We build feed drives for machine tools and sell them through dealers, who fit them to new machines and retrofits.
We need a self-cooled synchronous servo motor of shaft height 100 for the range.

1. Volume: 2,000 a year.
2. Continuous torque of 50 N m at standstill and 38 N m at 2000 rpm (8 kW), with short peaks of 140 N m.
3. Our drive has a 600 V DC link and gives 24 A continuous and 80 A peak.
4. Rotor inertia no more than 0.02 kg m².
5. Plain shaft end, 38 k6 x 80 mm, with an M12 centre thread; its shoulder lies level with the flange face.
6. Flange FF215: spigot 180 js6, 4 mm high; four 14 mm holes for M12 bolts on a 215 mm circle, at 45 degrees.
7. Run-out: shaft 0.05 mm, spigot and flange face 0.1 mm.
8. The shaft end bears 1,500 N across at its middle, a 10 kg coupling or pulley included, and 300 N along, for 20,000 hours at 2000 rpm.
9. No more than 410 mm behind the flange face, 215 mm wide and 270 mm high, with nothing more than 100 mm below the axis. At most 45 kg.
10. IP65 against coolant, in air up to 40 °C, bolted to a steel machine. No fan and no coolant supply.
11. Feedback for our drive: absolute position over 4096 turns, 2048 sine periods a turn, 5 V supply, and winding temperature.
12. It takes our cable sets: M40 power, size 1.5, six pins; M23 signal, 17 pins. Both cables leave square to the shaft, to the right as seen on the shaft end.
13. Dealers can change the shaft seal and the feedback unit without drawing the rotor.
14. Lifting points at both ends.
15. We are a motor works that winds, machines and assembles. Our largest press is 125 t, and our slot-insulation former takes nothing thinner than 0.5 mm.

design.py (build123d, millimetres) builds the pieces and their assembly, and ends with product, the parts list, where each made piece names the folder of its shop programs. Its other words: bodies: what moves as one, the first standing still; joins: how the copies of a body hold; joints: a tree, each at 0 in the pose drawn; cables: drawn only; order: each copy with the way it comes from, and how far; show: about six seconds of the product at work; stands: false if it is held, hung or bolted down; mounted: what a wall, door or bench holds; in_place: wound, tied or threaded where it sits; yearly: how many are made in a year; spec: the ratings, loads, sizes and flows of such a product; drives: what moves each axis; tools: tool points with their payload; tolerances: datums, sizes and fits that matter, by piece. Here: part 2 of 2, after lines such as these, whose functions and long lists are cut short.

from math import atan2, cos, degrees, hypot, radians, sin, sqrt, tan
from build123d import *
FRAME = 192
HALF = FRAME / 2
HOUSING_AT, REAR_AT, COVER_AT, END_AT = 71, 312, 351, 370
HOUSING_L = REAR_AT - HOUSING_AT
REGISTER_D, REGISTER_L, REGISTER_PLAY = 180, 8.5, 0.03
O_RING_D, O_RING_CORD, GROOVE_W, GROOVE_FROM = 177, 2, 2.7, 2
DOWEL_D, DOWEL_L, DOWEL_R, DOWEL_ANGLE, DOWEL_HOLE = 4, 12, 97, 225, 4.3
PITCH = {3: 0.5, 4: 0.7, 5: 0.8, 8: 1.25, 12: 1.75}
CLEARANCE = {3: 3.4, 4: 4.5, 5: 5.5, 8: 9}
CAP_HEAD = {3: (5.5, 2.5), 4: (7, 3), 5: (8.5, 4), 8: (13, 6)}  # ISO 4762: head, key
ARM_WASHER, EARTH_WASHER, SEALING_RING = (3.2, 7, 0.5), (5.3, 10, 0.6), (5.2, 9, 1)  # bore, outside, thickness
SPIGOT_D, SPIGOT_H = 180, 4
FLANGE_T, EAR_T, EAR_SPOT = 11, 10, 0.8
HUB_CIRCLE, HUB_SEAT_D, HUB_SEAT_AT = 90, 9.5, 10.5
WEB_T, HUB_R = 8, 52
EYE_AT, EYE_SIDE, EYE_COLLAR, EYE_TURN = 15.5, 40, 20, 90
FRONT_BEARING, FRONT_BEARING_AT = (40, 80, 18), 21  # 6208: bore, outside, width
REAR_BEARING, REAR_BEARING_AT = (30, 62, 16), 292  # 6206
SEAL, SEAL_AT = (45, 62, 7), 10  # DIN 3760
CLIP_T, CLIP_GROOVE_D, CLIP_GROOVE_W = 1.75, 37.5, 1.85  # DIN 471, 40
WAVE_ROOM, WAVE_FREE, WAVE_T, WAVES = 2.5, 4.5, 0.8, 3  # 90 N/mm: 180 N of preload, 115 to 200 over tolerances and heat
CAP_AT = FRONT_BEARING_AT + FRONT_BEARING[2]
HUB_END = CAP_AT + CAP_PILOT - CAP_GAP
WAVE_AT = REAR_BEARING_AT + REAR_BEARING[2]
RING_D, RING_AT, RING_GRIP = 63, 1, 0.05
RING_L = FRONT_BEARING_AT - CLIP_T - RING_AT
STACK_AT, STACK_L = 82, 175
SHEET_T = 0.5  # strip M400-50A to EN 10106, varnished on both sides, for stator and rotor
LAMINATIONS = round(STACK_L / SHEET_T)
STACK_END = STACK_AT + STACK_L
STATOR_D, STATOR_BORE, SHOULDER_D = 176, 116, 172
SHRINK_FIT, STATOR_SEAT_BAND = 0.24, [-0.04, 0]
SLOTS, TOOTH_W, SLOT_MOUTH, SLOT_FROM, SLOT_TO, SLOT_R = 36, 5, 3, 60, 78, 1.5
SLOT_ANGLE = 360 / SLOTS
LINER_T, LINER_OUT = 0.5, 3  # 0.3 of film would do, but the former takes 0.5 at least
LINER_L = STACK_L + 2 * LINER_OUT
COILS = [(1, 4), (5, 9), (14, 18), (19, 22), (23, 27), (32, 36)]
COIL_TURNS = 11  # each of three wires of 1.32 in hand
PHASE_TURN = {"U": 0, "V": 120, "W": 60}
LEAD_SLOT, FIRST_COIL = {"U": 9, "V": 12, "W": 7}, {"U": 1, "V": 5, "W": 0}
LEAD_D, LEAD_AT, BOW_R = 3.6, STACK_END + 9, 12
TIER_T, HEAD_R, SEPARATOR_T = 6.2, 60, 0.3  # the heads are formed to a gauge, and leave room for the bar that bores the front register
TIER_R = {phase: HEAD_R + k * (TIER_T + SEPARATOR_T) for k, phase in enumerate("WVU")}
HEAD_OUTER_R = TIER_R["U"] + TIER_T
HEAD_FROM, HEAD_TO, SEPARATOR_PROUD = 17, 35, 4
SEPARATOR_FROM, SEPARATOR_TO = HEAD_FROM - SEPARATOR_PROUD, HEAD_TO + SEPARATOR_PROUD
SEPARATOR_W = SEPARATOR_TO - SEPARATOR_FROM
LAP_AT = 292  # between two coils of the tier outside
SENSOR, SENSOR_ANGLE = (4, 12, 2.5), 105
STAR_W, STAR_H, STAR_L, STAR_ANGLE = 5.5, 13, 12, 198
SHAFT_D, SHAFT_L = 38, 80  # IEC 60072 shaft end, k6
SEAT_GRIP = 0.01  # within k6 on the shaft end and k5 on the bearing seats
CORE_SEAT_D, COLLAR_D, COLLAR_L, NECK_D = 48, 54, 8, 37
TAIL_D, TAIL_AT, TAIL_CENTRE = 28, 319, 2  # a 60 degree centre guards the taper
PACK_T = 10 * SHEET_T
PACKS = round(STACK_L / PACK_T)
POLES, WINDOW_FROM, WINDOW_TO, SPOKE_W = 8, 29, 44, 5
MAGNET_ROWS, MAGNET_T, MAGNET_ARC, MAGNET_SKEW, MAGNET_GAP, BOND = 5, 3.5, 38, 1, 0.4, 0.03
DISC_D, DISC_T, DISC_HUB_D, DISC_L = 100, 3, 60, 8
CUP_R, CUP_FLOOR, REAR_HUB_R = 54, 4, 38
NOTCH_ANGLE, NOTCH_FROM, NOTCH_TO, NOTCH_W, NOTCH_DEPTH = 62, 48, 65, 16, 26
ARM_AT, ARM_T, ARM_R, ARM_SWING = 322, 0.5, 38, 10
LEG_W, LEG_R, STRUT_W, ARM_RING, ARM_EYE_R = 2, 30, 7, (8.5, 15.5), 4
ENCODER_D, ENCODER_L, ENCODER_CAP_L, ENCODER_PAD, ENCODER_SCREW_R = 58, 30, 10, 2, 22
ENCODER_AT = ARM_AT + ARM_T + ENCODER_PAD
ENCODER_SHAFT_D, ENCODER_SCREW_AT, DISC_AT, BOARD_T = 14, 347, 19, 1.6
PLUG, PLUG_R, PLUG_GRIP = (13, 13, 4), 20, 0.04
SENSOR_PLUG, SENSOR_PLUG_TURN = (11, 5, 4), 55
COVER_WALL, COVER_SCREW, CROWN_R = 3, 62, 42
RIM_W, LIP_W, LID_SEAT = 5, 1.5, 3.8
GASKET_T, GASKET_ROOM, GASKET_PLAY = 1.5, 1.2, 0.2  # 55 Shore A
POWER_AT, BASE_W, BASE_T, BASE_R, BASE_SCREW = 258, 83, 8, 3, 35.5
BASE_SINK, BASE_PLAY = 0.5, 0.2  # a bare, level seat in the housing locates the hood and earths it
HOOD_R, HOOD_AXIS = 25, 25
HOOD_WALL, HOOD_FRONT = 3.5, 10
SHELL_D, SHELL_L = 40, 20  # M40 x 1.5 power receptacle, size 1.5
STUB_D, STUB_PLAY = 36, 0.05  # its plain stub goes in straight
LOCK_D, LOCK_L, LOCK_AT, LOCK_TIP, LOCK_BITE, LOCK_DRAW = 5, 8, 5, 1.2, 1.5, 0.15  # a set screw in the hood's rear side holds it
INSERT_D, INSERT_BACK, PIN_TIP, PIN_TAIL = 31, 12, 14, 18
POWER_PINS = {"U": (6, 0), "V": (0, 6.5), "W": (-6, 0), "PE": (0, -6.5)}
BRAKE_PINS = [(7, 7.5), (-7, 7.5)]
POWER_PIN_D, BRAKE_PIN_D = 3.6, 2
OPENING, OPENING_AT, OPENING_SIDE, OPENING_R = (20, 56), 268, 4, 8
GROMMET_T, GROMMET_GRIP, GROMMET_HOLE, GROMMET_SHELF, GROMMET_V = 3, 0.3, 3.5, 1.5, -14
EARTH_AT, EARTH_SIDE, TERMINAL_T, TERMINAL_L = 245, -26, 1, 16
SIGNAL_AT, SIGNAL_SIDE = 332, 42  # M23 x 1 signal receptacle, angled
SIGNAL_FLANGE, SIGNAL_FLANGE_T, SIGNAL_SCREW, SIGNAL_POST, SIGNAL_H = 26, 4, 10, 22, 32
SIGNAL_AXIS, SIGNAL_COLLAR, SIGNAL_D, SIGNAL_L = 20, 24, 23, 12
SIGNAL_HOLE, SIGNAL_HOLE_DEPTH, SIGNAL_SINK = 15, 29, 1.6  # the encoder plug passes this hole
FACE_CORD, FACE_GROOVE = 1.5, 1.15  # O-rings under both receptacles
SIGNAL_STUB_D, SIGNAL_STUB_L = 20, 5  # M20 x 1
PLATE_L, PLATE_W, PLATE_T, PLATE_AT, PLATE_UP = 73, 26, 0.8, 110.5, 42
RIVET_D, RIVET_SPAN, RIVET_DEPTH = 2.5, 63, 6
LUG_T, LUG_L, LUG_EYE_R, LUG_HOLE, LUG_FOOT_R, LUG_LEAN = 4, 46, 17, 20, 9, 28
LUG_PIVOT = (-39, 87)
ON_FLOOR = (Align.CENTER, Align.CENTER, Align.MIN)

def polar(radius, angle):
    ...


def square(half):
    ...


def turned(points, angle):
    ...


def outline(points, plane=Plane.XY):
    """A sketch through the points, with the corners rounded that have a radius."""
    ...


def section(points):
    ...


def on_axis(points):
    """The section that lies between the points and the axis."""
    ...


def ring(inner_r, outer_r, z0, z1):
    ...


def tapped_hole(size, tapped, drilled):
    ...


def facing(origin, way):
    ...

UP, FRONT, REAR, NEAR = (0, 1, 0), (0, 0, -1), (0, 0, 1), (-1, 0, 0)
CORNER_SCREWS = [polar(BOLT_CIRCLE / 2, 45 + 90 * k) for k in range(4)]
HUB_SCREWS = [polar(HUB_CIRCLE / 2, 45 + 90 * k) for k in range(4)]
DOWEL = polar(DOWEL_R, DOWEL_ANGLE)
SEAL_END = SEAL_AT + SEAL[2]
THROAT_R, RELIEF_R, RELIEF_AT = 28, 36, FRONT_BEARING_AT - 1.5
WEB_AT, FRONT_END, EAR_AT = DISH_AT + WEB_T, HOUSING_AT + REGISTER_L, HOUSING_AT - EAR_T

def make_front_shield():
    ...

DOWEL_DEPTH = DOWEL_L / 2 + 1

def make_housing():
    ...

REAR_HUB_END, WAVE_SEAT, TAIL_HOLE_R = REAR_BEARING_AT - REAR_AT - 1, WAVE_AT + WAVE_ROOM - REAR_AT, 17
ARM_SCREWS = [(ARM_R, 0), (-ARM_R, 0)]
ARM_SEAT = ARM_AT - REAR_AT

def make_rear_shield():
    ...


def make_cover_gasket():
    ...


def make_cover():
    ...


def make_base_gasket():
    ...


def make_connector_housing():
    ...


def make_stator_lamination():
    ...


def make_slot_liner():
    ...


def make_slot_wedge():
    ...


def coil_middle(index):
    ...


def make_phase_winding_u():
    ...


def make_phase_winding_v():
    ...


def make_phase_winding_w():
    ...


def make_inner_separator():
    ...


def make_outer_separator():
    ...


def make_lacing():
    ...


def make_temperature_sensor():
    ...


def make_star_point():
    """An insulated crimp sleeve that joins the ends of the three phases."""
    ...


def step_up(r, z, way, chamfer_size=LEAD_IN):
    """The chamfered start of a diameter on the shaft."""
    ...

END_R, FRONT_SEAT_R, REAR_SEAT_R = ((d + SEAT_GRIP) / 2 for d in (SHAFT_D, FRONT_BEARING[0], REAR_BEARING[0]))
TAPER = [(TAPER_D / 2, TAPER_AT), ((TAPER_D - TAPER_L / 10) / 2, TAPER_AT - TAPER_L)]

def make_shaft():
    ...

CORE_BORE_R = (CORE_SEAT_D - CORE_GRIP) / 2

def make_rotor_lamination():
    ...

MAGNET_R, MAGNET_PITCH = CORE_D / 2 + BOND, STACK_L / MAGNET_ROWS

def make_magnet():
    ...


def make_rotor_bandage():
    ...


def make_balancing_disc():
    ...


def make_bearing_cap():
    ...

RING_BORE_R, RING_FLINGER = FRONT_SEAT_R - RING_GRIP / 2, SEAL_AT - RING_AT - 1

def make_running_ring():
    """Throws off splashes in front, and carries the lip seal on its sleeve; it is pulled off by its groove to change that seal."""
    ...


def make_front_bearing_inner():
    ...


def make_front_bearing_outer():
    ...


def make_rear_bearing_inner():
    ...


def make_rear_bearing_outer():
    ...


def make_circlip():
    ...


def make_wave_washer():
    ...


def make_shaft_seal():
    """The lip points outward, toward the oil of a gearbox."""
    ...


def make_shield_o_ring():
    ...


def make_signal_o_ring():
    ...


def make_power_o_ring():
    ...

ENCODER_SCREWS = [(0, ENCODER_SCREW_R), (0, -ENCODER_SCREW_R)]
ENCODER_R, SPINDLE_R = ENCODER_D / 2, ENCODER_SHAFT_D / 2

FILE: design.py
def make_encoder_body():
    with BuildPart() as body:
        revolve(section([(SPINDLE_R + 0.02, 0), (ENCODER_R, 0, 1), (ENCODER_R, ENCODER_L), (ENCODER_R - 2, ENCODER_L),
                         (ENCODER_R - 2, ENCODER_L - BOARD_T), (ENCODER_R - 3.5, ENCODER_L - BOARD_T), (ENCODER_R - 3.5, DISC_AT - 3),
                         (SPINDLE_R + 0.02, DISC_AT - 3)]), Axis.Z)
        with BuildSketch():
            with Locations(*ENCODER_SCREWS):
                Circle(4)
        extrude(amount=-ENCODER_PAD)
        with Locations(*[facing((x, y, -ENCODER_PAD), FRONT) for x, y in ENCODER_SCREWS]):
            add(tapped_hole(3, 7, 8.5), mode=Mode.SUBTRACT)
    return body.part


def make_encoder_shaft():
    """With its code disc; z = 0 is the front of the encoder's body."""
    (mouth_r, mouth), (tip_r, tip) = [(r, z - ENCODER_AT) for r, z in TAPER]
    seat, collar, bore = ENCODER_SCREW_AT - ENCODER_AT, TAIL_AT + 2 - ENCODER_AT, CLEARANCE[5] / 2
    with BuildPart() as spindle:
        revolve(section([(bore, tip + 0.5), (tip_r + 0.025, tip + 0.5), (mouth_r, mouth), (mouth_r, collar), (SPINDLE_R, collar),
                         (SPINDLE_R, DISC_AT), (ENCODER_R - 6, DISC_AT), (ENCODER_R - 6, DISC_AT + 1), (SPINDLE_R, DISC_AT + 1),
                         (SPINDLE_R, ENCODER_L + 2), (4.75, ENCODER_L + 2), (4.75, seat), (bore, seat)]), Axis.Z)
    return spindle.part


def plug_shape(size, play):
    """A plug's section, keyed by a rib."""
    w, h = size[1] / 2 + play, size[2] / 2 + play
    return [(-w, -h), (w, -h), (w, h), (1 + play, h), (1 + play, h + 0.6), (-1 - play, h + 0.6), (-1 - play, h), (-w, h)]


HEADER_H = PLUG[2] + 3
HEADERS = [(PLUG, 0), (SENSOR_PLUG, SENSOR_PLUG_TURN)]  # the board passes the temperature sensor's pair on to the harness


def make_encoder_board():
    with BuildPart() as board:
        revolve(ring(SPINDLE_R + 2, ENCODER_R - 2, -BOARD_T, 0), Axis.Z)
        for size, turn in HEADERS:
            with PolarLocations(PLUG_R + 1, 1, turn):
                Box(8, size[1] + 2, HEADER_H, align=ON_FLOOR)
            mouth = Plane((*polar(PLUG_R, turn), HEADER_H / 2), x_dir=(*polar(1, turn + 90), 0), z_dir=(*polar(1, turn), 0))
            extrude(outline(plug_shape(size, 0), mouth), size[0], mode=Mode.SUBTRACT)
        with PolarLocations(18, 3, 100, 240):  # scanning, counting and line-driver chips
            Box(8, 8, 1.5, align=ON_FLOOR)
    return board.part


def make_encoder_cap():
    with BuildPart() as cap:
        revolve(section([(ENCODER_R, 0), (ENCODER_R, ENCODER_CAP_L, 2.5), (SPINDLE_R - 1, ENCODER_CAP_L), (SPINDLE_R - 1, ENCODER_CAP_L - 1.5),
                         (ENCODER_R - 1.5, ENCODER_CAP_L - 1.5, 1), (ENCODER_R - 1.5, 0)]), Axis.Z)
        for size, turn in HEADERS:
            with PolarLocations(ENCODER_R, 1, turn):
                Box(8, size[1] + 3, HEADER_H, align=ON_FLOOR, mode=Mode.SUBTRACT)
    return cap.part


def keyed_plug(size):
    with BuildPart() as plug:
        extrude(outline(plug_shape(size, PLUG_GRIP / 2), Plane.YZ), size[0])
    return plug.part


def make_encoder_plug():
    return keyed_plug(PLUG)


def make_sensor_plug():
    return keyed_plug(SENSOR_PLUG)


def make_torque_arm():
    """Two crossed pairs of slender legs, joined by a strut: stiff about the axis, soft across and along it.
    Its arc slots let the encoder be aligned to the magnets."""
    eye, leg, inner, outer, tip = ENCODER_SCREW_R, LEG_W / 2, ARM_R - 5, ARM_R + 5, 11
    legs = [(0, eye + leg), (0, eye - leg), (LEG_R - leg, eye - leg), (LEG_R - leg, -tip), (outer, -tip), (outer, tip), (inner, tip),
            (inner, 6 - tip), (LEG_R + leg, 6 - tip), (LEG_R + leg, eye + leg)]
    with BuildPart() as arm:
        with BuildSketch() as blank:
            Rectangle(2 * hypot(LEG_R, eye), STRUT_W, degrees(atan2(eye, LEG_R)))
            Rectangle(2 * (LEG_R + leg), 2 * (eye + leg), mode=Mode.INTERSECT)
            Circle(ARM_RING[1])
            add([outline(legs), outline(turned(legs, 180))])
            with Locations(*ENCODER_SCREWS):
                Circle(ARM_EYE_R)
            fillet(blank.vertices(), 0.8)
            with BuildLine(mode=Mode.PRIVATE) as bow:
                CenterArc((0, 0), ARM_R, -ARM_SWING, 2 * ARM_SWING)
            with PolarLocations(0, 2):
                SlotArc(bow.wire(), CLEARANCE[3], mode=Mode.SUBTRACT)
            Circle(ARM_RING[0], mode=Mode.SUBTRACT)
            with Locations(*ENCODER_SCREWS):
                Circle(CLEARANCE[3] / 2, mode=Mode.SUBTRACT)
        extrude(amount=ARM_T)
    return arm.part


# ================================================================ connectors
def make_power_shell():
    """z = 0 is the face of the connector housing. The set screw's seat clocks the key, and lies a little outward, so that the screw draws the collar in."""
    r, stub = SHELL_D / 2, (STUB_D - STUB_PLAY) / 2
    with BuildPart() as shell:
        revolve(section([(INSERT_D / 2, -HOOD_FRONT), *step_up(stub, -HOOD_FRONT, 1), (stub, 0), (r + 1, 0), (r + 1, 3, 1), (r - 1.2, 3),
                         (r - 1.2, 6), (r, 7), (r, SHELL_L - 1), (r - 1, SHELL_L), (r - 2.2, SHELL_L), (r - 2.5, SHELL_L - 1),
                         (r - 2.5, 6), (INSERT_D / 2, 6)]), Axis.Z)
        revolve(ring(stub, STUB_D / 2 + 2.2, 0, FACE_GROOVE), Axis.Z, mode=Mode.SUBTRACT)  # O-ring groove
        with Locations(facing((STUB_D / 2 - LOCK_BITE - LOCK_DRAW, 0, LOCK_DRAW - LOCK_AT), (1, 0, 0))):
            Cone(LOCK_TIP / 2, LOCK_TIP / 2 + 2, 2, align=ON_FLOOR, mode=Mode.SUBTRACT)
    return shell.part


def make_power_insert():
    with BuildPart() as insert:
        r = INSERT_D / 2
        revolve(section([(0, -INSERT_BACK), (r, -INSERT_BACK), (r, 6), (r + 0.8, 6), (r + 0.8, SHELL_L - 3), (r - 1, SHELL_L - 3), (r - 1, 0), (0, 0)]), Axis.Z)
        with Locations((0, 1 - r)):  # key
            Box(3, 2.5, SHELL_L - 4, align=ON_FLOOR)
        with Locations(*POWER_PINS.values()):
            Hole(POWER_PIN_D / 2)
        with Locations(*BRAKE_PINS):
            Hole(BRAKE_PIN_D / 2)
    return insert.part


def contact(d, tip):
    """A pin with its crimp barrel behind the insert and its latch in front."""
    with BuildPart() as pin:
        revolve(section([(0, -PIN_TAIL), (d * 0.65, -PIN_TAIL), (d * 0.65, -INSERT_BACK), (d / 2, -INSERT_BACK), (d / 2, 0), (d / 2 + 0.4, 0),
                         (d / 2, 2), (d / 2, tip, d * 0.45), (0, tip)]), Axis.Z)
    return pin.part


def make_power_pin():
    return contact(POWER_PIN_D, PIN_TIP)


def make_brake_pin():
    return contact(BRAKE_PIN_D, PIN_TIP - 3)


LEAD_END = {phase: polar((SLOT_TO + TIER_R[phase] + TIER_T) / 2, slot * SLOT_ANGLE) for phase, slot in LEAD_SLOT.items()}
GROMMET = [(x * (OPENING[0] / 2 + GROMMET_GRIP), y * (OPENING[1] / 2 + GROMMET_GRIP), OPENING_R + GROMMET_GRIP) for x, y in square(1)]
LEAD_SIDE = {"U": LEAD_END["U"][0], "V": GROMMET_V, "W": LEAD_END["W"][0]}
GROMMET_HOLES = [(LEAD_AT - OPENING_AT, side - OPENING_SIDE) for side in LEAD_SIDE.values()]


def make_lead_grommet():
    """Grips the phase leads, and keeps them off the edge of the opening."""
    with BuildPart() as grommet:
        extrude(outline(GROMMET), GROMMET_T)
        with Locations(*GROMMET_HOLES):
            Hole(GROMMET_HOLE / 2)
    return grommet.part


def make_earth_terminal():
    with BuildPart() as terminal:
        with BuildSketch():
            Circle(5)
            Rectangle(5, TERMINAL_L, align=(Align.CENTER, Align.MAX))
            Circle(5.3 / 2, mode=Mode.SUBTRACT)
        extrude(amount=TERMINAL_T)
        with BuildSketch(Plane.XZ.offset(TERMINAL_L)):
            with Locations((0, 3.1)):
                Circle(2.9)
                Circle(1.9, mode=Mode.SUBTRACT)
        extrude(amount=-8)
    return terminal.part


def make_signal_connector():
    with BuildPart() as body:
        with BuildSketch(Plane.XY.offset(SIGNAL_FLANGE_T)):
            Rectangle(SIGNAL_POST, SIGNAL_POST)
        extrude(amount=SIGNAL_H - SIGNAL_FLANGE_T)
        neck = SIGNAL_POST / 2 + 4
        barrel = Plane((0, 0, SIGNAL_AXIS), z_dir=(0, -1, 0))
        with BuildSketch(barrel):
            Circle(SIGNAL_POST / 2 - 0.5)
        extrude(amount=neck)
        with BuildSketch(Plane.XY.offset(SIGNAL_FLANGE_T)):  # flutes for the screwdriver
            with Locations(*square(SIGNAL_SCREW + 1)):
                Circle(5)
        extrude(amount=SIGNAL_H, mode=Mode.SUBTRACT)
        with BuildSketch(barrel.offset(neck + 1)):
            Circle(SIGNAL_D / 2 + 1.2)
        extrude(amount=SIGNAL_COLLAR - neck - 1)
        with BuildSketch(barrel.offset(neck)):
            Circle(SIGNAL_POST / 2 - 4)
        extrude(amount=1)
        with BuildSketch(barrel.offset(SIGNAL_COLLAR)):
            Circle(SIGNAL_STUB_D / 2)
        extrude(amount=-SIGNAL_STUB_L, mode=Mode.SUBTRACT)
        with BuildSketch():
            RectangleRounded(SIGNAL_FLANGE, SIGNAL_FLANGE, 3)
            with Locations(*square(SIGNAL_SCREW)):
                Circle(CLEARANCE[3] / 2, mode=Mode.SUBTRACT)
        extrude(amount=SIGNAL_FLANGE_T)
        Hole(SIGNAL_HOLE / 2, SIGNAL_AXIS + 4)
        revolve(ring(SIGNAL_HOLE / 2 + 1.3, SIGNAL_HOLE / 2 + 3.3, 0, FACE_GROOVE), Axis.Z, mode=Mode.SUBTRACT)  # O-ring groove
    return body.part


STUB_R = SIGNAL_STUB_D / 2
SIGNAL_INSERT = [(STUB_R - 0.8, -SIGNAL_STUB_L), (STUB_R - 0.8, 1.5 - SIGNAL_STUB_L), (STUB_R - 1.5, 1.5 - SIGNAL_STUB_L), (STUB_R - 1.5, 3)]


def make_signal_shell():
    """Screwed into the connector, it clamps the insert by its collar."""
    with BuildPart() as shell:
        r = SIGNAL_D / 2
        revolve(section([(STUB_R, -SIGNAL_STUB_L), (STUB_R, 0), (r, 0), (r, SIGNAL_L - 0.6), (r - 0.6, SIGNAL_L), (r - 1.5, SIGNAL_L), (r - 1.5, 3),
                         *SIGNAL_INSERT[::-1]]), Axis.Z)
    return shell.part


def make_signal_insert():
    """With its 17 pins."""
    with BuildPart() as insert:
        revolve(on_axis(SIGNAL_INSERT), Axis.Z)
        with BuildSketch(Plane.XY.offset(3)):
            Circle(0.5)
            for radius, count in ((3.3, 5), (6.6, 11)):
                with PolarLocations(radius, count, 90):
                    Circle(0.5)
        extrude(amount=6)
    return insert.part


# ================================================================ plate, lifting points and fasteners
def make_rating_plate():
    with BuildPart() as plate:
        with BuildSketch():
            RectangleRounded(PLATE_L, PLATE_W, 1)
            with GridLocations(RIVET_SPAN, 0, 2, 1):
                Circle(RIVET_D / 2 + 0.15, mode=Mode.SUBTRACT)
        extrude(amount=PLATE_T)
    return plate.part


def make_lifting_lug():
    rise = (LUG_EYE_R - LUG_FOOT_R) / LUG_L
    x, y = sqrt(1 - rise**2), -rise
    with BuildPart() as lug:
        with BuildSketch():
            with BuildLine():
                foot = ThreePointArc((LUG_FOOT_R * x, LUG_FOOT_R * y), (0, -LUG_FOOT_R), (-LUG_FOOT_R * x, LUG_FOOT_R * y))
                eye = ThreePointArc((-LUG_EYE_R * x, LUG_L + LUG_EYE_R * y), (0, LUG_L + LUG_EYE_R), (LUG_EYE_R * x, LUG_L + LUG_EYE_R * y))
                Line(foot @ 1, eye @ 0)
                Line(eye @ 1, foot @ 0)
            make_face()
            Circle(8.4 / 2, mode=Mode.SUBTRACT)
            with Locations((0, LUG_L)):
                Circle(LUG_HOLE / 2, mode=Mode.SUBTRACT)
        extrude(amount=LUG_T)
    return lug.part


def make_eye_bolt():
    """DIN 580 M8."""
    with BuildPart() as bolt:
        revolve(section([(0, -13), (3.4, -13), (4, -12.4), (4, 0), (10, 0), (10, 5, 1), (6, 7), (0, 7)]), Axis.Z)
        with Locations(Location((0, 0, 18), (90, 0, 0))):
            Torus(14, 4)
    return bolt.part


def make_drive_rivet():
    with BuildPart() as rivet:
        r = RIVET_D / 2 + 0.045  # over its flutes
        revolve(section([(0, -6), (r - 0.3, -6), (r, -5.5), (r, 0), (2.5, 0), (2.5, 1.2, 1), (0.8, 1.2), (0.8, 0.3), (0, 0.3)]), Axis.Z)
    return rivet.part


def cap_screw(d, length):
    """ISO 4762."""
    head, key = CAP_HEAD[d]
    with BuildPart() as screw:
        revolve(section([(0, -length), (d * 0.4, -length), (d / 2, d / 10 - length), (d / 2, 0), (head / 2, 0), (head / 2, d * 0.9),
                         (head / 2 - d / 10, d), (0, d)]), Axis.Z)
        with BuildSketch(Plane.XY.offset(d)):
            RegularPolygon(key / 2, 6, major_radius=False)
        extrude(amount=-d * 0.55, mode=Mode.SUBTRACT)
    return screw.part


def flat_washer(bore, outside, thickness):
    with BuildPart() as washer:
        revolve(ring(bore / 2, outside / 2, 0, thickness), Axis.Z)
    return washer.part


def make_dowel():
    with BuildPart() as dowel:
        Cylinder(DOWEL_D / 2, DOWEL_L, align=ON_FLOOR)
        chamfer(dowel.edges().filter_by(GeomType.CIRCLE), DOWEL_D / 10)
    return dowel.part


def make_set_screw():
    """ISO 4027, with a cone point; z = 0 is its top."""
    r = LOCK_D / 2
    with BuildPart() as screw:
        revolve(on_axis([(LOCK_TIP / 2, -LOCK_L), (r, r - LOCK_TIP / 2 - LOCK_L), *step_up(r, 0, -1)[::-1]]), Axis.Z)
        with BuildSketch():
            RegularPolygon(r / 2, 6, major_radius=False)
        extrude(amount=-3, mode=Mode.SUBTRACT)
    return screw.part


# ================================================================ places
def along(at, place=(0, 0), turn=0):
    """A piece whose z points to the rear, at a distance from the flange face."""
    return Location(Plane((at, place[0], HALF + place[1]), x_dir=(0, 1, 0), z_dir=(1, 0, 0))) * Rot(0, 0, turn)


def against(at, place=(0, 0)):
    """A piece whose z points to the front."""
    return along(at, place) * Rot(0, 180, 0)


def on_top(at, side, height=0):
    return Location((at, side, FRAME + height))


def on_seat(at, side, height=0):
    """On the housing's bare seat under the hood."""
    return on_top(at, side, height - BASE_SINK)


def across(at, side, height):
    """A piece whose z points to the side of the rating plate."""
    return Location((at, side, height), (90, 0, 0))


def spot(at, radius, angle):
    y, z = polar(radius, angle)
    return [at, y, HALF + z]


POWER = across(POWER_AT, -BASE_W / 2, FRAME - BASE_SINK + HOOD_AXIS)
SIGNAL = across(SIGNAL_AT, SIGNAL_SIDE - SIGNAL_COLLAR, FRAME - SIGNAL_SINK + SIGNAL_AXIS)
SIGNAL_FOOT = on_top(SIGNAL_AT, SIGNAL_SIDE, -SIGNAL_SINK)
BOARD = along(ENCODER_AT + ENCODER_L, turn=NOTCH_ANGLE)
SEPARATORS = [STACK_AT - SEPARATOR_TO, STACK_END + SEPARATOR_FROM]
SENSOR_R = TIER_R["V"] + TIER_T / 2
GROOVE_MIDDLE = GROOVE_FROM + GROOVE_W / 2

if __name__ == "__main__":
    stator_sheet, rotor_sheet, liner, wedge, magnet = make_stator_lamination(), make_rotor_lamination(), make_slot_liner(), make_slot_wedge(), make_magnet()
    inner_strip, outer_strip, lacing, disc = make_inner_separator(), make_outer_separator(), make_lacing(), make_balancing_disc()
    shield_ring, dowel, rivet, washer = make_shield_o_ring(), make_dowel(), make_drive_rivet(), flat_washer(*ARM_WASHER)
    power_pin, brake_pin, sealing_ring = make_power_pin(), make_brake_pin(), flat_washer(*SEALING_RING)
    m8, m5, m4, m3x10, m3x6 = cap_screw(8, 25), cap_screw(5, 40), cap_screw(4, 12), cap_screw(3, 10), cap_screw(3, 6)
    assembly = Compound(children=[
        along(HOUSING_AT) * make_housing(),  # Housing-1
        along(0) * make_front_shield(),  # Front shield-1
        along(REAR_AT) * make_rear_shield(),  # Rear shield-1
        along(COVER_AT) * make_cover(),  # Cover-1
        along(COVER_AT + GASKET_ROOM - GASKET_T) * make_cover_gasket(),  # Cover gasket-1
        *[along(at) * shield_ring for at in (HOUSING_AT + GROOVE_MIDDLE, REAR_AT - GROOVE_MIDDLE)],  # Shield O-ring
        *[along(at, DOWEL) * dowel for at in (HOUSING_AT + DOWEL_DEPTH - DOWEL_L, REAR_AT - DOWEL_DEPTH)],  # Dowel
        *[against(EAR_AT + EAR_SPOT, place) * m8 for place in CORNER_SCREWS],  # Shield screw
        *[along(REAR_AT + EAR_T, place) * m8 for place in CORNER_SCREWS],  # Shield screw
        *[along(COVER_AT + LID_SEAT, place) * m4 for place in square(COVER_SCREW)],  # Lid screw
        *[along(STACK_AT + k * SHEET_T) * stator_sheet for k in range(LAMINATIONS)],  # Stator lamination
        *[along(STACK_AT - LINER_OUT, turn=k * SLOT_ANGLE) * liner for k in range(SLOTS)],  # Slot liner
        *[along(STACK_AT - LINER_OUT, turn=k * SLOT_ANGLE) * wedge for k in range(SLOTS)],  # Slot wedge
        along(STACK_AT + STACK_L / 2, turn=PHASE_TURN["U"]) * make_phase_winding_u(),  # Phase winding U-1
        along(STACK_AT + STACK_L / 2, turn=PHASE_TURN["V"]) * make_phase_winding_v(),  # Phase winding V-1
        along(STACK_AT + STACK_L / 2, turn=PHASE_TURN["W"]) * make_phase_winding_w(),  # Phase winding W-1
        *[along(at, turn=LAP_AT + PHASE_TURN["V"]) * inner_strip for at in SEPARATORS],  # Inner separator
        *[along(at, turn=LAP_AT + PHASE_TURN["U"]) * outer_strip for at in SEPARATORS],  # Outer separator
        *[place * lacing for place in (against(STACK_AT) * Rot(0, 0, -SLOT_ANGLE), along(STACK_END))],  # Lacing
        along(STACK_END + HEAD_TO, polar(SENSOR_R, SENSOR_ANGLE), SENSOR_ANGLE) * make_temperature_sensor(),  # Temperature sensor-1
        along(STACK_END + HEAD_TO, polar(SENSOR_R, STAR_ANGLE), STAR_ANGLE) * make_star_point(),  # Star point-1
        along(0) * make_shaft(),  # Shaft-1
        *[along(STACK_AT + k * PACK_T) * rotor_sheet for k in range(PACKS)],  # Rotor lamination
        *[place * disc for place in (against(STACK_AT), along(STACK_END))],  # Balancing disc
        *[along(STACK_AT + row * MAGNET_PITCH + MAGNET_GAP / 2, turn=pole * 360 / POLES - MAGNET_ARC / 2 + (row - MAGNET_ROWS // 2) * MAGNET_SKEW) * magnet
          for pole in range(POLES) for row in range(MAGNET_ROWS)],  # Magnet
        along(STACK_AT) * make_rotor_bandage(),  # Rotor bandage-1
        along(FRONT_BEARING_AT) * make_front_bearing_inner(),  # Front bearing inner-1
        along(FRONT_BEARING_AT) * make_front_bearing_outer(),  # Front bearing outer-1
        along(REAR_BEARING_AT) * make_rear_bearing_inner(),  # Rear bearing inner-1
        along(REAR_BEARING_AT) * make_rear_bearing_outer(),  # Rear bearing outer-1
        along(FRONT_BEARING_AT - CLIP_T) * make_circlip(),  # Circlip-1
        along(CAP_AT) * make_bearing_cap(),  # Bearing cap-1
        *[against(HUB_SEAT_AT, place) * sealing_ring for place in HUB_SCREWS],  # Sealing ring
        *[against(HUB_SEAT_AT - SEALING_RING[2], place) * m5 for place in HUB_SCREWS],  # Hub screw
        along(WAVE_AT) * make_wave_washer(),  # Wave washer-1
        along(SEAL_AT) * make_shaft_seal(),  # Shaft seal-1
        along(RING_AT) * make_running_ring(),  # Running ring-1
        along(ENCODER_AT) * make_encoder_body(),  # Encoder body-1
        along(ENCODER_AT) * make_encoder_shaft(),  # Encoder shaft-1
        BOARD * make_encoder_board(),  # Encoder board-1
        BOARD * make_encoder_cap(),  # Encoder cap-1
        BOARD * Pos(PLUG_R, 0, HEADER_H / 2) * make_encoder_plug(),  # Encoder plug-1
        BOARD * Rot(0, 0, SENSOR_PLUG_TURN) * Pos(PLUG_R, 0, HEADER_H / 2) * make_sensor_plug(),  # Sensor plug-1
        along(ENCODER_SCREW_AT) * cap_screw(5, 50),  # Encoder screw-1
        along(ARM_AT) * make_torque_arm(),  # Torque arm-1
        *[against(ARM_AT, place) * m3x6 for place in ENCODER_SCREWS],  # Arm screw
        *[along(ARM_AT + ARM_T + ARM_WASHER[2], place) * m3x6 for place in ARM_SCREWS],  # Arm screw
        *[along(ARM_AT + ARM_T, place) * washer for place in ARM_SCREWS],  # Arm washer
        on_seat(POWER_AT, 0) * make_connector_housing(),  # Connector housing-1
        on_seat(POWER_AT, 0, GASKET_ROOM - GASKET_T) * make_base_gasket(),  # Base gasket-1
        *[on_seat(POWER_AT + x, y, LID_SEAT) * m4 for x, y in square(BASE_SCREW)],  # Lid screw
        POWER * Pos(0, 0, FACE_GROOVE / 2) * make_power_o_ring(),  # Power O-ring-1
        POWER * make_power_shell(),  # Power shell-1
        POWER * make_power_insert(),  # Power insert-1
        *[POWER * Pos(*place) * power_pin for place in POWER_PINS.values()],  # Power pin
        *[POWER * Pos(*place) * brake_pin for place in BRAKE_PINS],  # Brake pin
        POWER * facing((STUB_D / 2 - LOCK_BITE + LOCK_L, 0, -LOCK_AT), (1, 0, 0)) * make_set_screw(),  # Set screw-1
        on_seat(OPENING_AT, OPENING_SIDE, -GROMMET_T) * make_lead_grommet(),  # Lead grommet-1
        on_seat(EARTH_AT, EARTH_SIDE) * Rot(0, 0, 180) * make_earth_terminal(),  # Earth terminal-1
        on_seat(EARTH_AT, EARTH_SIDE, TERMINAL_T) * flat_washer(*EARTH_WASHER),  # Earth washer-1
        on_seat(EARTH_AT, EARTH_SIDE, TERMINAL_T + EARTH_WASHER[2]) * cap_screw(5, 8),  # Earth screw-1
        SIGNAL_FOOT * make_signal_connector(),  # Signal connector-1
        SIGNAL * make_signal_shell(),  # Signal shell-1
        SIGNAL * make_signal_insert(),  # Signal insert-1
        SIGNAL_FOOT * Pos(0, 0, FACE_GROOVE / 2) * make_signal_o_ring(),  # Signal O-ring-1
        *[SIGNAL_FOOT * Pos(x, y, SIGNAL_FLANGE_T) * m3x10 for x, y in square(SIGNAL_SCREW)],  # Signal screw
        across(PLATE_AT, -HALF, HALF + PLATE_UP) * make_rating_plate(),  # Rating plate-1
        *[across(PLATE_AT + side * RIVET_SPAN / 2, -HALF - PLATE_T, HALF + PLATE_UP) * rivet for side in (-1, 1)],  # Drive rivet
        on_top(EYE_AT, EYE_SIDE) * Rot(0, 0, EYE_TURN) * make_eye_bolt(),  # Eye bolt-1
        along(COVER_AT, LUG_PIVOT, LUG_LEAN) * make_lifting_lug(),  # Lifting lug-1
        along(COVER_AT + LUG_T, LUG_PIVOT) * cap_screw(8, 16),  # Lug screw-1
    ])


def copies(piece, first, last=None):
    """The names of copies first to last, or of the first so many."""
    return [f"{piece}-{k}" for k in (range(first, last + 1) if last else range(1, first + 1))]


def put(names, way, travel):
    return {"put": names if isinstance(names, list) else [names], "from": list(way), "travel": travel}


def made(folder, material, finish, **more):
    return {"folder": folder, "material": material, "finish": finish, **more}


def bought(name, material, finish, **more):
    return {"bought": name, "material": material, "finish": finish, **more}

def thread(male, d, pitch, start, end):
    return {"male": male, "d": d, "pitch": pitch, "from": list(start), "to": list(end)}


PAINT = "#4f5264 paint"
ENCODER = "optical multiturn absolute encoder, 58 mm, 1:10 taper, 2048 periods, 4096 turns, 5 V 0.2 A"
POWER_RECEPTACLE = "M40 power receptacle, size 1.5, 6 pins, 630 V 75 A"
SIGNAL_RECEPTACLE = "M23 angled signal receptacle, 17 pins"
BEARING_6208, BEARING_6206 = "ball bearing 6208-2RS C3, 40 x 80 x 18", "ball bearing 6206-2RS C3, 30 x 62 x 16"
WIRE = f"enamelled copper wire, class F, wound as six coils of {COIL_TURNS} turns and impregnated, 600 V 21.4 A"
FROM_FRONT, FROM_REAR, FROM_ABOVE, FROM_BELOW, FROM_SIDE = (-1, 0, 0), (1, 0, 0), (0, 0, 1), (0, 0, -1), (0, -1, 0)
STATOR_SHEETS, ROTOR_SHEETS = copies("Stator lamination", LAMINATIONS), copies("Rotor lamination", PACKS)
LINERS, WEDGES, MAGNETS = copies("Slot liner", SLOTS), copies("Slot wedge", SLOTS), copies("Magnet", POLES * MAGNET_ROWS)
PHASE_IN_SLOT = {(slot + round(turn / SLOT_ANGLE)) % SLOTS: f"Phase winding {phase}-1"
                 for phase, turn in PHASE_TURN.items() for coil in COILS for slot in coil}


def in_hood(x, side, height, way):
    return ["stator", [POWER_AT + x, side, FRAME - BASE_SINK + height], list(way)]


def round_axis(at, radius, angle, back, out, ahead):
    """A cable's point, with its direction to the rear, outward and round the axis."""
    (y, z), = turned([(out, ahead)], angle)
    return ["stator", spot(at, radius, angle), [back, y, z]]


def pin_tail(name):
    x, z = POWER_PINS[name]
    return in_hood(x, PIN_TAIL - BASE_W / 2, HOOD_AXIS + z, (0, 1, 0))


def phase_lead(phase, colour, swing, below=()):
    """From its pin down through the grommet to the first coil. It bows so many degrees past plumb and back,
    and this slack lets the pin be drawn out in front of the hood."""
    (side, height), pin_x, hole_x = LEAD_END[phase], POWER_PINS[phase][0], LEAD_AT - POWER_AT
    back, up = polar(2 * BOW_R, swing)
    bow = []
    for k, angle in enumerate((90, 45, 0, -swing)):
        c, s = polar(1, angle)
        bow.append(in_hood(pin_x + (hole_x - pin_x) * k / 4, LEAD_SIDE[phase] + BOW_R * (1 + c) - back, up + BOW_R * s, ((hole_x - pin_x) / 4 / BOW_R, s, -c)))
    return {"d": LEAD_D, "finish": colour, "through": [
        pin_tail(phase), *bow, in_hood(hole_x, LEAD_SIDE[phase], -GROMMET_T / 2, (0, 0, -1)), *below,
        ["stator", [LEAD_AT, side, HALF + height], [0, -0.6 * bool(below), -1]]]}


def star_lead(phase, lane):
    """From the last coil of a phase, along the winding head, into the star point; the lowest lane runs under the lacing."""
    angle, mouth = coil_middle(FIRST_COIL[phase] + 1) + PHASE_TURN[phase], STAR_ANGLE - degrees(STAR_L / 2 / SENSOR_R)
    radius, top = TIER_R[phase] + TIER_T / 2, STACK_END + HEAD_TO
    at = top + 2 + lane * STAR_H / 2.8
    return {"d": LEAD_D, "finish": "yellow plastic", "through": [
        round_axis(top + 0.5, radius, angle, 0.2 + 0.4 * lane, 0, 1), round_axis(at, radius, angle + 17, 0, 0, 1), round_axis(at, SENSOR_R, mouth, 0, 0, 1)]}


def sensor_wire(side):
    """From the sensor through the rear shield's notch to its plug, which is reached with the cover off."""
    plug, board = NOTCH_ANGLE + SENSOR_PLUG_TURN, ENCODER_AT + ENCODER_L + HEADER_H / 2
    return {"d": 1.4, "finish": "white plastic", "through": [
        round_axis(STACK_END + HEAD_TO + SENSOR[2], SENSOR_R + side, SENSOR_ANGLE, 1, 0, 0),
        round_axis(REAR_AT + 6 + side, SENSOR_R + side, 86, 1, 0, -1),
        round_axis(SIGNAL_AT - 3 + side, CUP_R + 2, NOTCH_ANGLE + 5, 0.2, -1, 0),
        round_axis(SIGNAL_AT + 7 + side, ARM_R + 6 + side, 85, 0.6, 0, 1),
        round_axis(board - 3, ARM_R + 5 + side, plug - 10, 0.5, -0.2, 1),
        round_axis(board, PLUG_R + SENSOR_PLUG[0], plug + 2 * side, 0, -1, 0)]}


def fit(d, z, size, position=None):
    """A bore or seat about the piece's axis, held to an ISO 286 grade on its size as drawn."""
    return {"at": [0, -d / 2, z], "size": size, **({"position": position} if position else {})}


def level(point, band):
    """A face held within plus or minus the band from the face that the piece seats on."""
    return {"at": list(point), "place": band}


def k_seat(d, z, position):
    """A seat on the shaft; ISO 286 gives its band from the nominal size."""
    return fit(d + SEAT_GRIP, z, [round(step - SEAT_GRIP, 3) for step in K_BAND[d]], position)


def drawing(face_at, register_d, register_z, *features):
    """A housing piece seats on its joint face and is centred by its register."""
    return {"general": "ISO 2768-mK", "datums": [[0, 2 - HALF, face_at], [0, -register_d / 2, register_z]], "features": list(features)}


K_BAND = {30: (0.002, 0.011), 38: (0.002, 0.018), 40: (0.002, 0.013)}  # k5, k6, k5
PILOT_D, PILOT_AT = REGISTER_D - REGISTER_PLAY, REGISTER_L - 1.5

product = {
    "name": "Synchronous servo motor, 50 N m, 2000 rpm",
    "yearly": 2000,
    "pieces": {
        "Housing": made("housing", "aluminium 6063-T6", PAINT),
        "Front shield": made("front_shield", "aluminium A356", PAINT),  # flange face, spigot and dish stay bare; one finish
        "Rear shield": made("rear_shield", "aluminium A356", PAINT),
        "Cover": made("cover", "aluminium A380", PAINT),
        "Connector housing": made("connector_housing", "aluminium A380", PAINT),
        "Cover gasket": made("cover_gasket", "rubber FKM", "black rubber"),
        "Base gasket": made("base_gasket", "rubber FKM", "black rubber"),
        "Lead grommet": made("lead_grommet", "rubber FKM", "black rubber"),
        "Stator lamination": made("stator_lamination", "electrical steel M400-50A", "steel"),
        "Rotor lamination": made("rotor_lamination", "electrical steel M400-50A", "steel"),
        "Slot liner": made("slot_liner", "PET", "#efe6c8 plastic"),
        "Slot wedge": made("slot_wedge", "PET", "#efe6c8 plastic"),
        "Inner separator": made("inner_separator", "PET", "#efe6c8 plastic"),
        "Outer separator": made("outer_separator", "PET", "#efe6c8 plastic"),
        "Shaft": made("shaft", "steel C45", "steel"),
        "Balancing disc": made("balancing_disc", "steel C45", "steel"),
        "Bearing cap": made("bearing_cap", "free-cutting steel 11SMnPb30", "blackened steel"),
        "Running ring": made("running_ring", "steel C45", "brass"),  # yellow zinc
        "Torque arm": made("torque_arm", "stainless spring steel 301", "stainless steel"),
        "Lifting lug": made("lifting_lug", "structural steel S355", PAINT),
        "Rating plate": made("rating_plate", "aluminium 5052-H32", "aluminium"),
        # The wire is bought; the maker winds, draws in and impregnates it.
        "Phase winding U": bought(WIRE, "copper", "copper", grams=1470),
        "Phase winding V": bought(WIRE, "copper", "copper", grams=1430),
        "Phase winding W": bought(WIRE, "copper", "copper", grams=1400),
        "Lacing": bought("polyester lacing tape, class F", "fabric", "white plastic", grams=3),
        "Temperature sensor": bought("KTY84-130 temperature sensor in its sleeve", "PET", "white plastic", grams=1),
        "Star point": bought("insulated parallel crimp sleeve, 16 mm2", "copper", "yellow plastic", grams=3),
        "Magnet": bought("NdFeB arc magnet N38UH, 3.5 thick", "neodymium", "nickel", grams=33),
        "Rotor bandage": bought("aramid tape with epoxy resin", "fabric", "#c9a63c plastic", grams=40),
        "Front bearing inner": bought(BEARING_6208, "bearing steel 100Cr6", "steel", grams=110),
        "Front bearing outer": bought(BEARING_6208, "bearing steel 100Cr6", "steel", grams=260),
        "Rear bearing inner": bought(BEARING_6206, "bearing steel 100Cr6", "steel", grams=60),
        "Rear bearing outer": bought(BEARING_6206, "bearing steel 100Cr6", "steel", grams=140),
        "Circlip": bought("circlip DIN 471 40 x 1.75", "spring steel", "blackened steel", flexible=True),
        "Wave washer": bought(f"wave spring washer 52 x 61 x {WAVE_T}, {WAVES} waves, free height {WAVE_FREE}", "spring steel", "blackened steel", flexible=True),
        "Shaft seal": bought("radial shaft seal DIN 3760 A 45 x 62 x 7 FKM", "rubber FKM", "black rubber", grams=18),
        "Shield O-ring": {"bought": "ORING 177x2", "material": "rubber FKM"},
        "Power O-ring": {"bought": "ORING 37x1.5", "material": "rubber FKM"},
        "Sealing ring": bought("sealing ring DIN 7603 A 5 x 9 x 1", "aluminium", "aluminium"),
        "Signal O-ring": {"bought": "ORING 18x1.5", "material": "rubber FKM"},
        "Encoder body": bought(ENCODER, "aluminium", "aluminium", grams=170,
                               threads=[thread(False, 3, PITCH[3], (x, y, -ENCODER_PAD), (x, y, 7 - ENCODER_PAD)) for x, y in ENCODER_SCREWS]),
        "Encoder shaft": bought(ENCODER, "stainless steel", "steel", grams=45),
        "Encoder board": bought(ENCODER, "FR4", "green plastic", grams=15),
        "Encoder cap": bought(ENCODER, "aluminium", "aluminium", grams=20),
        "Encoder plug": bought("keyed 14-pin encoder plug", "PBT-GF30", "white plastic", grams=2),
        "Sensor plug": bought("keyed 2-pin plug", "PBT-GF30", "white plastic", grams=1),
        "Power shell": bought(POWER_RECEPTACLE, "zinc", "nickel", grams=60),
        "Power insert": bought(POWER_RECEPTACLE, "PBT-GF30 V0", "#1478c8 plastic"),
        "Power pin": bought(POWER_RECEPTACLE, "brass", "gold"),
        "Brake pin": bought(POWER_RECEPTACLE, "brass", "gold"),
        "Signal connector": bought(SIGNAL_RECEPTACLE, "zinc", PAINT, grams=70, threads=[
            thread(False, SIGNAL_STUB_D, 1, (0, -SIGNAL_COLLAR, SIGNAL_AXIS), (0, SIGNAL_STUB_L - SIGNAL_COLLAR, SIGNAL_AXIS))]),
        "Signal shell": bought(SIGNAL_RECEPTACLE, "zinc", "nickel", threads=[thread(True, SIGNAL_STUB_D, 1, (0, 0, 0), (0, 0, -SIGNAL_STUB_L))]),
        "Signal insert": bought(SIGNAL_RECEPTACLE, "PBT-GF30 V0", "black plastic"),
        "Earth terminal": bought("ring terminal DIN 46234 5-6", "copper", "tin"),
        "Eye bolt": bought("eye bolt DIN 580 M8", "steel", PAINT, threads=[thread(True, 8, PITCH[8], (0, 0, 0), (0, 0, -13))]),
        "Drive rivet": bought("grooved drive pin with round head, ISO 8746 2.5 x 6", "stainless steel", "steel"),
        "Dowel": {"bought": "ISO2338 4x12"},
        "Set screw": bought("set screw ISO 4027 M5 x 8, cone point, with thread lock and sealant", "steel", "blackened steel",
                            threads=[thread(True, LOCK_D, PITCH[LOCK_D], (0, 0, 0), (0, 0, (LOCK_D - LOCK_TIP) / 2 - LOCK_L))]),
        "Shield screw": {"bought": "ISO4762 M8x25", "finish": "blackened steel"},
        "Lug screw": {"bought": "ISO4762 M8x16", "finish": PAINT},  # with thread lock
        "Hub screw": {"bought": "ISO4762 M5x40", "finish": "brass"},  # with thread lock; yellow zinc
        "Encoder screw": {"bought": "ISO4762 M5x50"},  # with thread lock
        "Earth screw": {"bought": "ISO4762 M5x8"},
        "Lid screw": {"bought": "ISO4762 M4x12", "finish": PAINT},
        "Signal screw": {"bought": "ISO4762 M3x10", "finish": PAINT},
        "Arm screw": {"bought": "ISO4762 M3x6"},  # with thread lock
        "Earth washer": bought("serrated lock washer DIN 6798 A 5.3", "spring steel", "zinc steel"),
        "Arm washer": {"bought": "ISO7089 M3"},
    },
    "bodies": {
        "stator": ["Housing-1"],
        "rotor": ["Shaft-1", *ROTOR_SHEETS, *MAGNETS, *copies("Balancing disc", 2), "Rotor bandage-1", "Front bearing inner-1",
                  "Rear bearing inner-1", "Circlip-1", "Running ring-1", "Encoder shaft-1", "Encoder screw-1"],
    },
    "joins": [
        *[[a, b, "weld"] for a, b in zip(STATOR_SHEETS, STATOR_SHEETS[1:])],  # laser seams along the six grooves
        *[[a, b, "glue"] for a, b in zip(ROTOR_SHEETS, ROTOR_SHEETS[1:])],  # bonding varnish
        *[[sheet, "Housing-1", "press"] for sheet in STATOR_SHEETS],  # shrunk in
        *[[sheet, "Shaft-1", "press"] for sheet in ROTOR_SHEETS + copies("Balancing disc", 2)],
        *[[LINERS[k], STATOR_SHEETS[0], "glue"] for k in range(SLOTS)],
        *[[LINERS[k], other, "glue"] for k in range(SLOTS) for other in (WEDGES[k], PHASE_IN_SLOT[k])],
        *[[strip, "Phase winding V-1", "glue"] for strip in copies("Inner separator", 2) + copies("Outer separator", 2)],
        *[[name, "Phase winding V-1", "glue"] for name in ("Temperature sensor-1", "Star point-1")],
        *[[tape, "Phase winding U-1", "tie"] for tape in copies("Lacing", 2)],
        *[[name, ROTOR_SHEETS[(2 * (k % MAGNET_ROWS) + 1) * PACKS // (2 * MAGNET_ROWS)], "glue"] for k, name in enumerate(MAGNETS)],
        *[[name, "Rotor bandage-1", "glue"] for name in MAGNETS[MAGNET_ROWS // 2::MAGNET_ROWS]],
        *[[name, "Shaft-1", "press"] for name in ("Front bearing inner-1", "Rear bearing inner-1", "Running ring-1")],
        ["Circlip-1", "Shaft-1", "snap"],
        ["Shaft seal-1", "Front shield-1", "press"],
        ["Lead grommet-1", "Housing-1", "press"],
        ["Cover gasket-1", "Cover-1", "glue"],  # both gaskets are self-adhesive, and are stuck in their beds
        ["Base gasket-1", "Connector housing-1", "glue"],
        *[[plug, "Encoder board-1", "press"] for plug in ("Encoder plug-1", "Sensor plug-1")],  # keyed plugs that their contacts grip
        *[[name, "Housing-1", "press"] for name in copies("Dowel", 2) + copies("Drive rivet", 2)],
    ],
    "joints": [{"name": "shaft", "type": "hinge", "on": "stator", "moves": "rotor", "at": [0, 0, HALF], "axis": [1, 0, 0]}],
    "drives": [{"joint": "shaft", "by": ["Phase winding U-1", "Rotor bandage-1"], "rated": 38, "peak": 140, "speed": 12000, "brake": False}],
    "tools": [{"on": "Shaft-1", "at": [-SHAFT_L, 0, HALF], "payload_kg": 10}],
    # Supply, all from the outside drive, which also holds the fuses, the overload trip, the emergency stop and the torque cut-off:
    #   power: three phases from a 600 V link, 17.6 A rated, 21.4 A at stall, 80 A peak; M40 pins U, V, W to the
    #     three phase windings by leads of 4 mm2; three more of 4 mm2 join their other ends in the star point
    #   earth: M40 pin PE to the ring terminal on the housing's bare seat, 4 mm2; the hood's bare lip and pads are screwed
    #     on to that seat, and the set screw bites into the receptacle's shell; the two brake pins stay free
    #   encoder: 5 V, 0.2 A, with sine, cosine, clock and data pairs; M23 connector to the encoder plug by the harness
    #   temperature sensor: 2 mA from the drive's sensor input; by the harness to the encoder's board, and from there
    #     by the sensor plug and its two wires
    "cables": [
        phase_lead("U", "black rubber", 55),
        phase_lead("V", "blue rubber", 55, [round_axis(LEAD_AT, HEAD_OUTER_R + 1.5, 107, 0, -0.15, 1)]),
        phase_lead("W", "red rubber", 40),
        star_lead("V", 0),
        star_lead("U", 1),
        star_lead("W", 2),
        {"d": LEAD_D, "finish": "#8fb31d rubber", "through": [
            pin_tail("PE"), in_hood(-14, 21, 37, (-0.25, 1, -0.5)), in_hood(-16, 30, 17, (0.2, -0.2, -1)), in_hood(-13, 13, 3.1, (0, -1, 0)),
            in_hood(EARTH_AT - POWER_AT, EARTH_SIDE + TERMINAL_L, 3.1, (0, -1, 0))]},
        {"d": 5, "finish": "grey rubber", "through": [
            ["stator", [SIGNAL_AT + 1, SIGNAL_SIDE, FRAME - SIGNAL_SINK + SIGNAL_AXIS + 4], [0, 0, -1]],
            ["stator", [SIGNAL_AT + 1, SIGNAL_SIDE, FRAME - 16], [0, 0, -1]],
            round_axis(COVER_AT - 4, CUP_R + 2, NOTCH_ANGLE - 1, 0.9, -1, 0),
            round_axis(ENCODER_AT + ENCODER_L + HEADER_H / 2, PLUG_R + PLUG[0], NOTCH_ANGLE, 0, -1, 0)]},
        sensor_wire(-1),
        sensor_wire(1),
    ],
    "order": [
        {"put": STATOR_SHEETS[:1]},
        *[put(sheet, FROM_REAR, SHEET_T) for sheet in STATOR_SHEETS[1:]],  # on a mandrel, burrs all one way; pressed to length and welded
        put(LINERS, FROM_REAR, LINER_L),
        put(WEDGES, FROM_REAR, LINER_L),  # the inserting tool carries them in with the coils
        *[{"put": [f"Phase winding {phase}-1"], "in_place": "wound"} for phase in "UVW"],
        put(["Inner separator-1", "Outer separator-1"], FROM_FRONT, SEPARATOR_W),
        put(["Inner separator-2", "Outer separator-2"], FROM_REAR, SEPARATOR_W),
        put(["Temperature sensor-1", "Star point-1"], FROM_REAR, 10),
        {"put": copies("Lacing", 2), "in_place": "tied"},
        put("Housing-1", FROM_REAR, HOUSING_L),  # heated, and lowered to its shoulder over the stator, which a weld groove clocks on its mandrel
        put("Dowel-1", FROM_FRONT, 15),
        put("Dowel-2", FROM_REAR, 15),
        {"group": "rotor in its shield", "steps": [
            {"put": ["Shaft-1"]},
            put("Balancing disc-1", FROM_REAR, 250),
            {"group": "rotor core", "steps": [{"put": ROTOR_SHEETS[:1]}, *[put(sheet, FROM_REAR, PACK_T) for sheet in ROTOR_SHEETS[1:]]]},
            put("@rotor core", FROM_REAR, 240),
            put("Balancing disc-2", FROM_REAR, 65),
            *[put(MAGNETS[pole * MAGNET_ROWS:(pole + 1) * MAGNET_ROWS], (0, *polar(1, pole * 360 / POLES)), 20) for pole in range(POLES)],
            {"put": ["Rotor bandage-1"], "in_place": "wound"},
            put(["Rear bearing inner-1", "Rear bearing outer-1"], FROM_REAR, 30),
            {"group": "drive end", "steps": [
                {"put": ["Front shield-1"]},
                put(["Front bearing inner-1", "Front bearing outer-1"], FROM_REAR, 60),
                put("Bearing cap-1", FROM_REAR, 45),
                put(copies("Sealing ring", 4), FROM_FRONT, 20),
                put(copies("Hub screw", 4), FROM_FRONT, 60),
                put("Shield O-ring-1", FROM_REAR, 10)]},
            put("@drive end", FROM_FRONT, 165),  # pressed on by the bearing's inner ring, through the empty seal seat
            put("Circlip-1", FROM_FRONT, 105),
            put("Shaft seal-1", FROM_FRONT, 100),
            put("Running ring-1", FROM_FRONT, 105)]},
        put("@rotor in its shield", FROM_FRONT, 275),
        put(copies("Shield screw", 4), FROM_FRONT, 95),
        {"group": "rear end", "steps": [
            {"put": ["Rear shield-1"]},
            put("Shield O-ring-2", FROM_FRONT, 20),
            put("Wave washer-1", FROM_FRONT, 25)]},
        put("@rear end", FROM_REAR, 30),  # with the sensor plug passed through the notch
        put(copies("Shield screw", 5, 8), FROM_REAR, 60),
        put("Lead grommet-1", FROM_ABOVE, 10),
        put("Earth terminal-1", FROM_ABOVE, 10),
        put("Earth washer-1", FROM_ABOVE, 10),
        put("Earth screw-1", FROM_ABOVE, 15),
        # The pins are crimped on the open motor, led out through the hood's hole and latched in the insert in front of it.
        {"group": "hood", "steps": [{"put": ["Connector housing-1"]}, put("Base gasket-1", FROM_BELOW, 10)]},
        put("@hood", FROM_ABOVE, 20),
        put(copies("Lid screw", 5, 8), FROM_ABOVE, 60),
        {"group": "receptacle", "steps": [
            {"put": ["Power shell-1", "Power insert-1", *copies("Power pin", 4), *copies("Brake pin", 2)]},
            put("Power O-ring-1", (0, 1, 0), 20)]},
        put("@receptacle", FROM_SIDE, 25),
        put("Set screw-1", FROM_REAR, 15),
        put("Signal O-ring-1", FROM_ABOVE, 10),
        put(["Signal connector-1", "Signal shell-1", "Signal insert-1"], FROM_ABOVE, 20),  # with its finished harness, plug first
        put(copies("Signal screw", 4), FROM_ABOVE, 45),
        {"group": "encoder", "steps": [
            {"put": ["Encoder body-1", "Encoder shaft-1", "Encoder board-1", "Encoder cap-1"]},
            put("Torque arm-1", FROM_FRONT, 20),
            put(copies("Arm screw", 2), FROM_FRONT, 20)]},
        put("@encoder", FROM_REAR, 50),
        put("Encoder screw-1", FROM_REAR, 70),
        put(copies("Arm washer", 2), FROM_REAR, 45),
        put(copies("Arm screw", 3, 4), FROM_REAR, 50),
        put("Encoder plug-1", (0, *polar(1, NOTCH_ANGLE)), 12),
        put("Sensor plug-1", (0, *polar(1, NOTCH_ANGLE + SENSOR_PLUG_TURN)), 12),
        {"group": "lid", "steps": [{"put": ["Cover-1"]}, put("Cover gasket-1", FROM_FRONT, 10)]},
        put("@lid", FROM_REAR, 20),
        put(copies("Lid screw", 4), FROM_REAR, 30),
        put("Rating plate-1", FROM_SIDE, 10),
        put(copies("Drive rivet", 2), FROM_SIDE, 10),
        put("Eye bolt-1", FROM_ABOVE, 20),
        put("Lifting lug-1", FROM_REAR, 25),
        put("Lug screw-1", FROM_REAR, 30),
    ],
    "show": [
        {"move": {"shaft": 90}, "seconds": 0.8},
        {"move": {"shaft": 180}, "seconds": 0.8},
        {"move": {"shaft": 1260}, "seconds": 2.6, "steady": True},
        {"move": {"shaft": 0}, "seconds": 2},
    ],
    "spec": {"size": [SHAFT_L + END_AT, FRAME, None], "grams": 39500, "ip": 65, "volts": 600, "watts": 8000, "rpm": 2000,
             "mates": [["Front shield-1", "PCD 215"]],
             "loads": [{"joint": "shaft", "newton_metres": 140},
                       {"on": "Shaft-1", "newtons": 1500, "way": [0, 0, -1], "at": [-SHAFT_L / 2, 0, HALF]}]},
    # The lengths keep the wave washer's room within 2.25 to 3, and the encoder within 0.4 of its place, where it has 2 of room each way.
    "tolerances": {
        "Housing": drawing(0, REGISTER_D, PILOT_AT, fit(REGISTER_D, PILOT_AT, "H7"), fit(REGISTER_D, HOUSING_L - PILOT_AT, "H7", 0.05),
                           fit(STATOR_D, STACK_L / 2, STATOR_SEAT_BAND, 0.05), level((0, 2 - HALF, HOUSING_L), 0.05),
                           level((0, -(STATOR_D + SHOULDER_D) / 4, STACK_END - HOUSING_AT), 0.2)),
        "Front shield": drawing(HOUSING_AT, PILOT_D, HOUSING_AT + PILOT_AT, fit(PILOT_D, HOUSING_AT + PILOT_AT, "h6"), fit(SPIGOT_D, -SPIGOT_H / 2, "js6", 0.05),
                                fit(FRONT_BEARING[1], CAP_AT - 5, "H7", 0.03), fit(SEAL[1], SEAL_END - 2, "H8"),
                                level((0, -RELIEF_R - 2, FRONT_BEARING_AT), 0.05), level((0, -HUB_R + 4, HUB_END), 0.05)),
        "Rear shield": drawing(0, PILOT_D, -PILOT_AT, fit(PILOT_D, -PILOT_AT, "h6"), fit(REAR_BEARING[1], WAVE_SEAT - 8, "H7", 0.03),
                               level((0, 3 - REAR_BEARING[1] / 2, WAVE_SEAT), 0.05), *[level((x, y + 3, ARM_SEAT), 0.1) for x, y in ARM_SCREWS]),
        # The encoder's taper is ground to a plug gauge: its depth within 0.05, its run-out to the rear seat within 0.015.
        # The rear seat's zone tilts the rotor by 0.2 minutes of arc, where the bearings take 2, and moves it 0.015 in an air gap of 1.
        "Shaft": {"general": "ISO 2768-mK", "datums": [[0, -FRONT_SEAT_R - 2, CAP_AT], [0, -FRONT_SEAT_R, CAP_AT - 5]], "features": [
            k_seat(SHAFT_D, -SHAFT_L / 2, 0.02), k_seat(FRONT_BEARING[0], CAP_AT - 5, 0.015), k_seat(REAR_BEARING[0], WAVE_AT - 5, 0.03),
            fit(CORE_SEAT_D, STACK_AT + STACK_L / 2, "js5"), level((0, -REAR_SEAT_R - 1.5, REAR_BEARING_AT), 0.1), level((0, 3 - TAIL_D / 2, TAIL_AT), 0.1)]},
        "Connector housing": {"general": "ISO 2768-mK", "features": [{"at": [0, LOCK_AT - BASE_W / 2, HOOD_AXIS - STUB_D / 2], "size": "H8"}]},
        "Balancing disc": {"general": "ISO 2768-mK", "features": [fit(2 * CORE_BORE_R, DISC_L / 2, "H6")]},
        "Running ring": {"general": "ISO 2768-mK", "features": [fit(2 * RING_BORE_R, RING_L / 2, "H5")]},
    },
    "stands": False,
    "mounted": ["Front shield-1"],
}
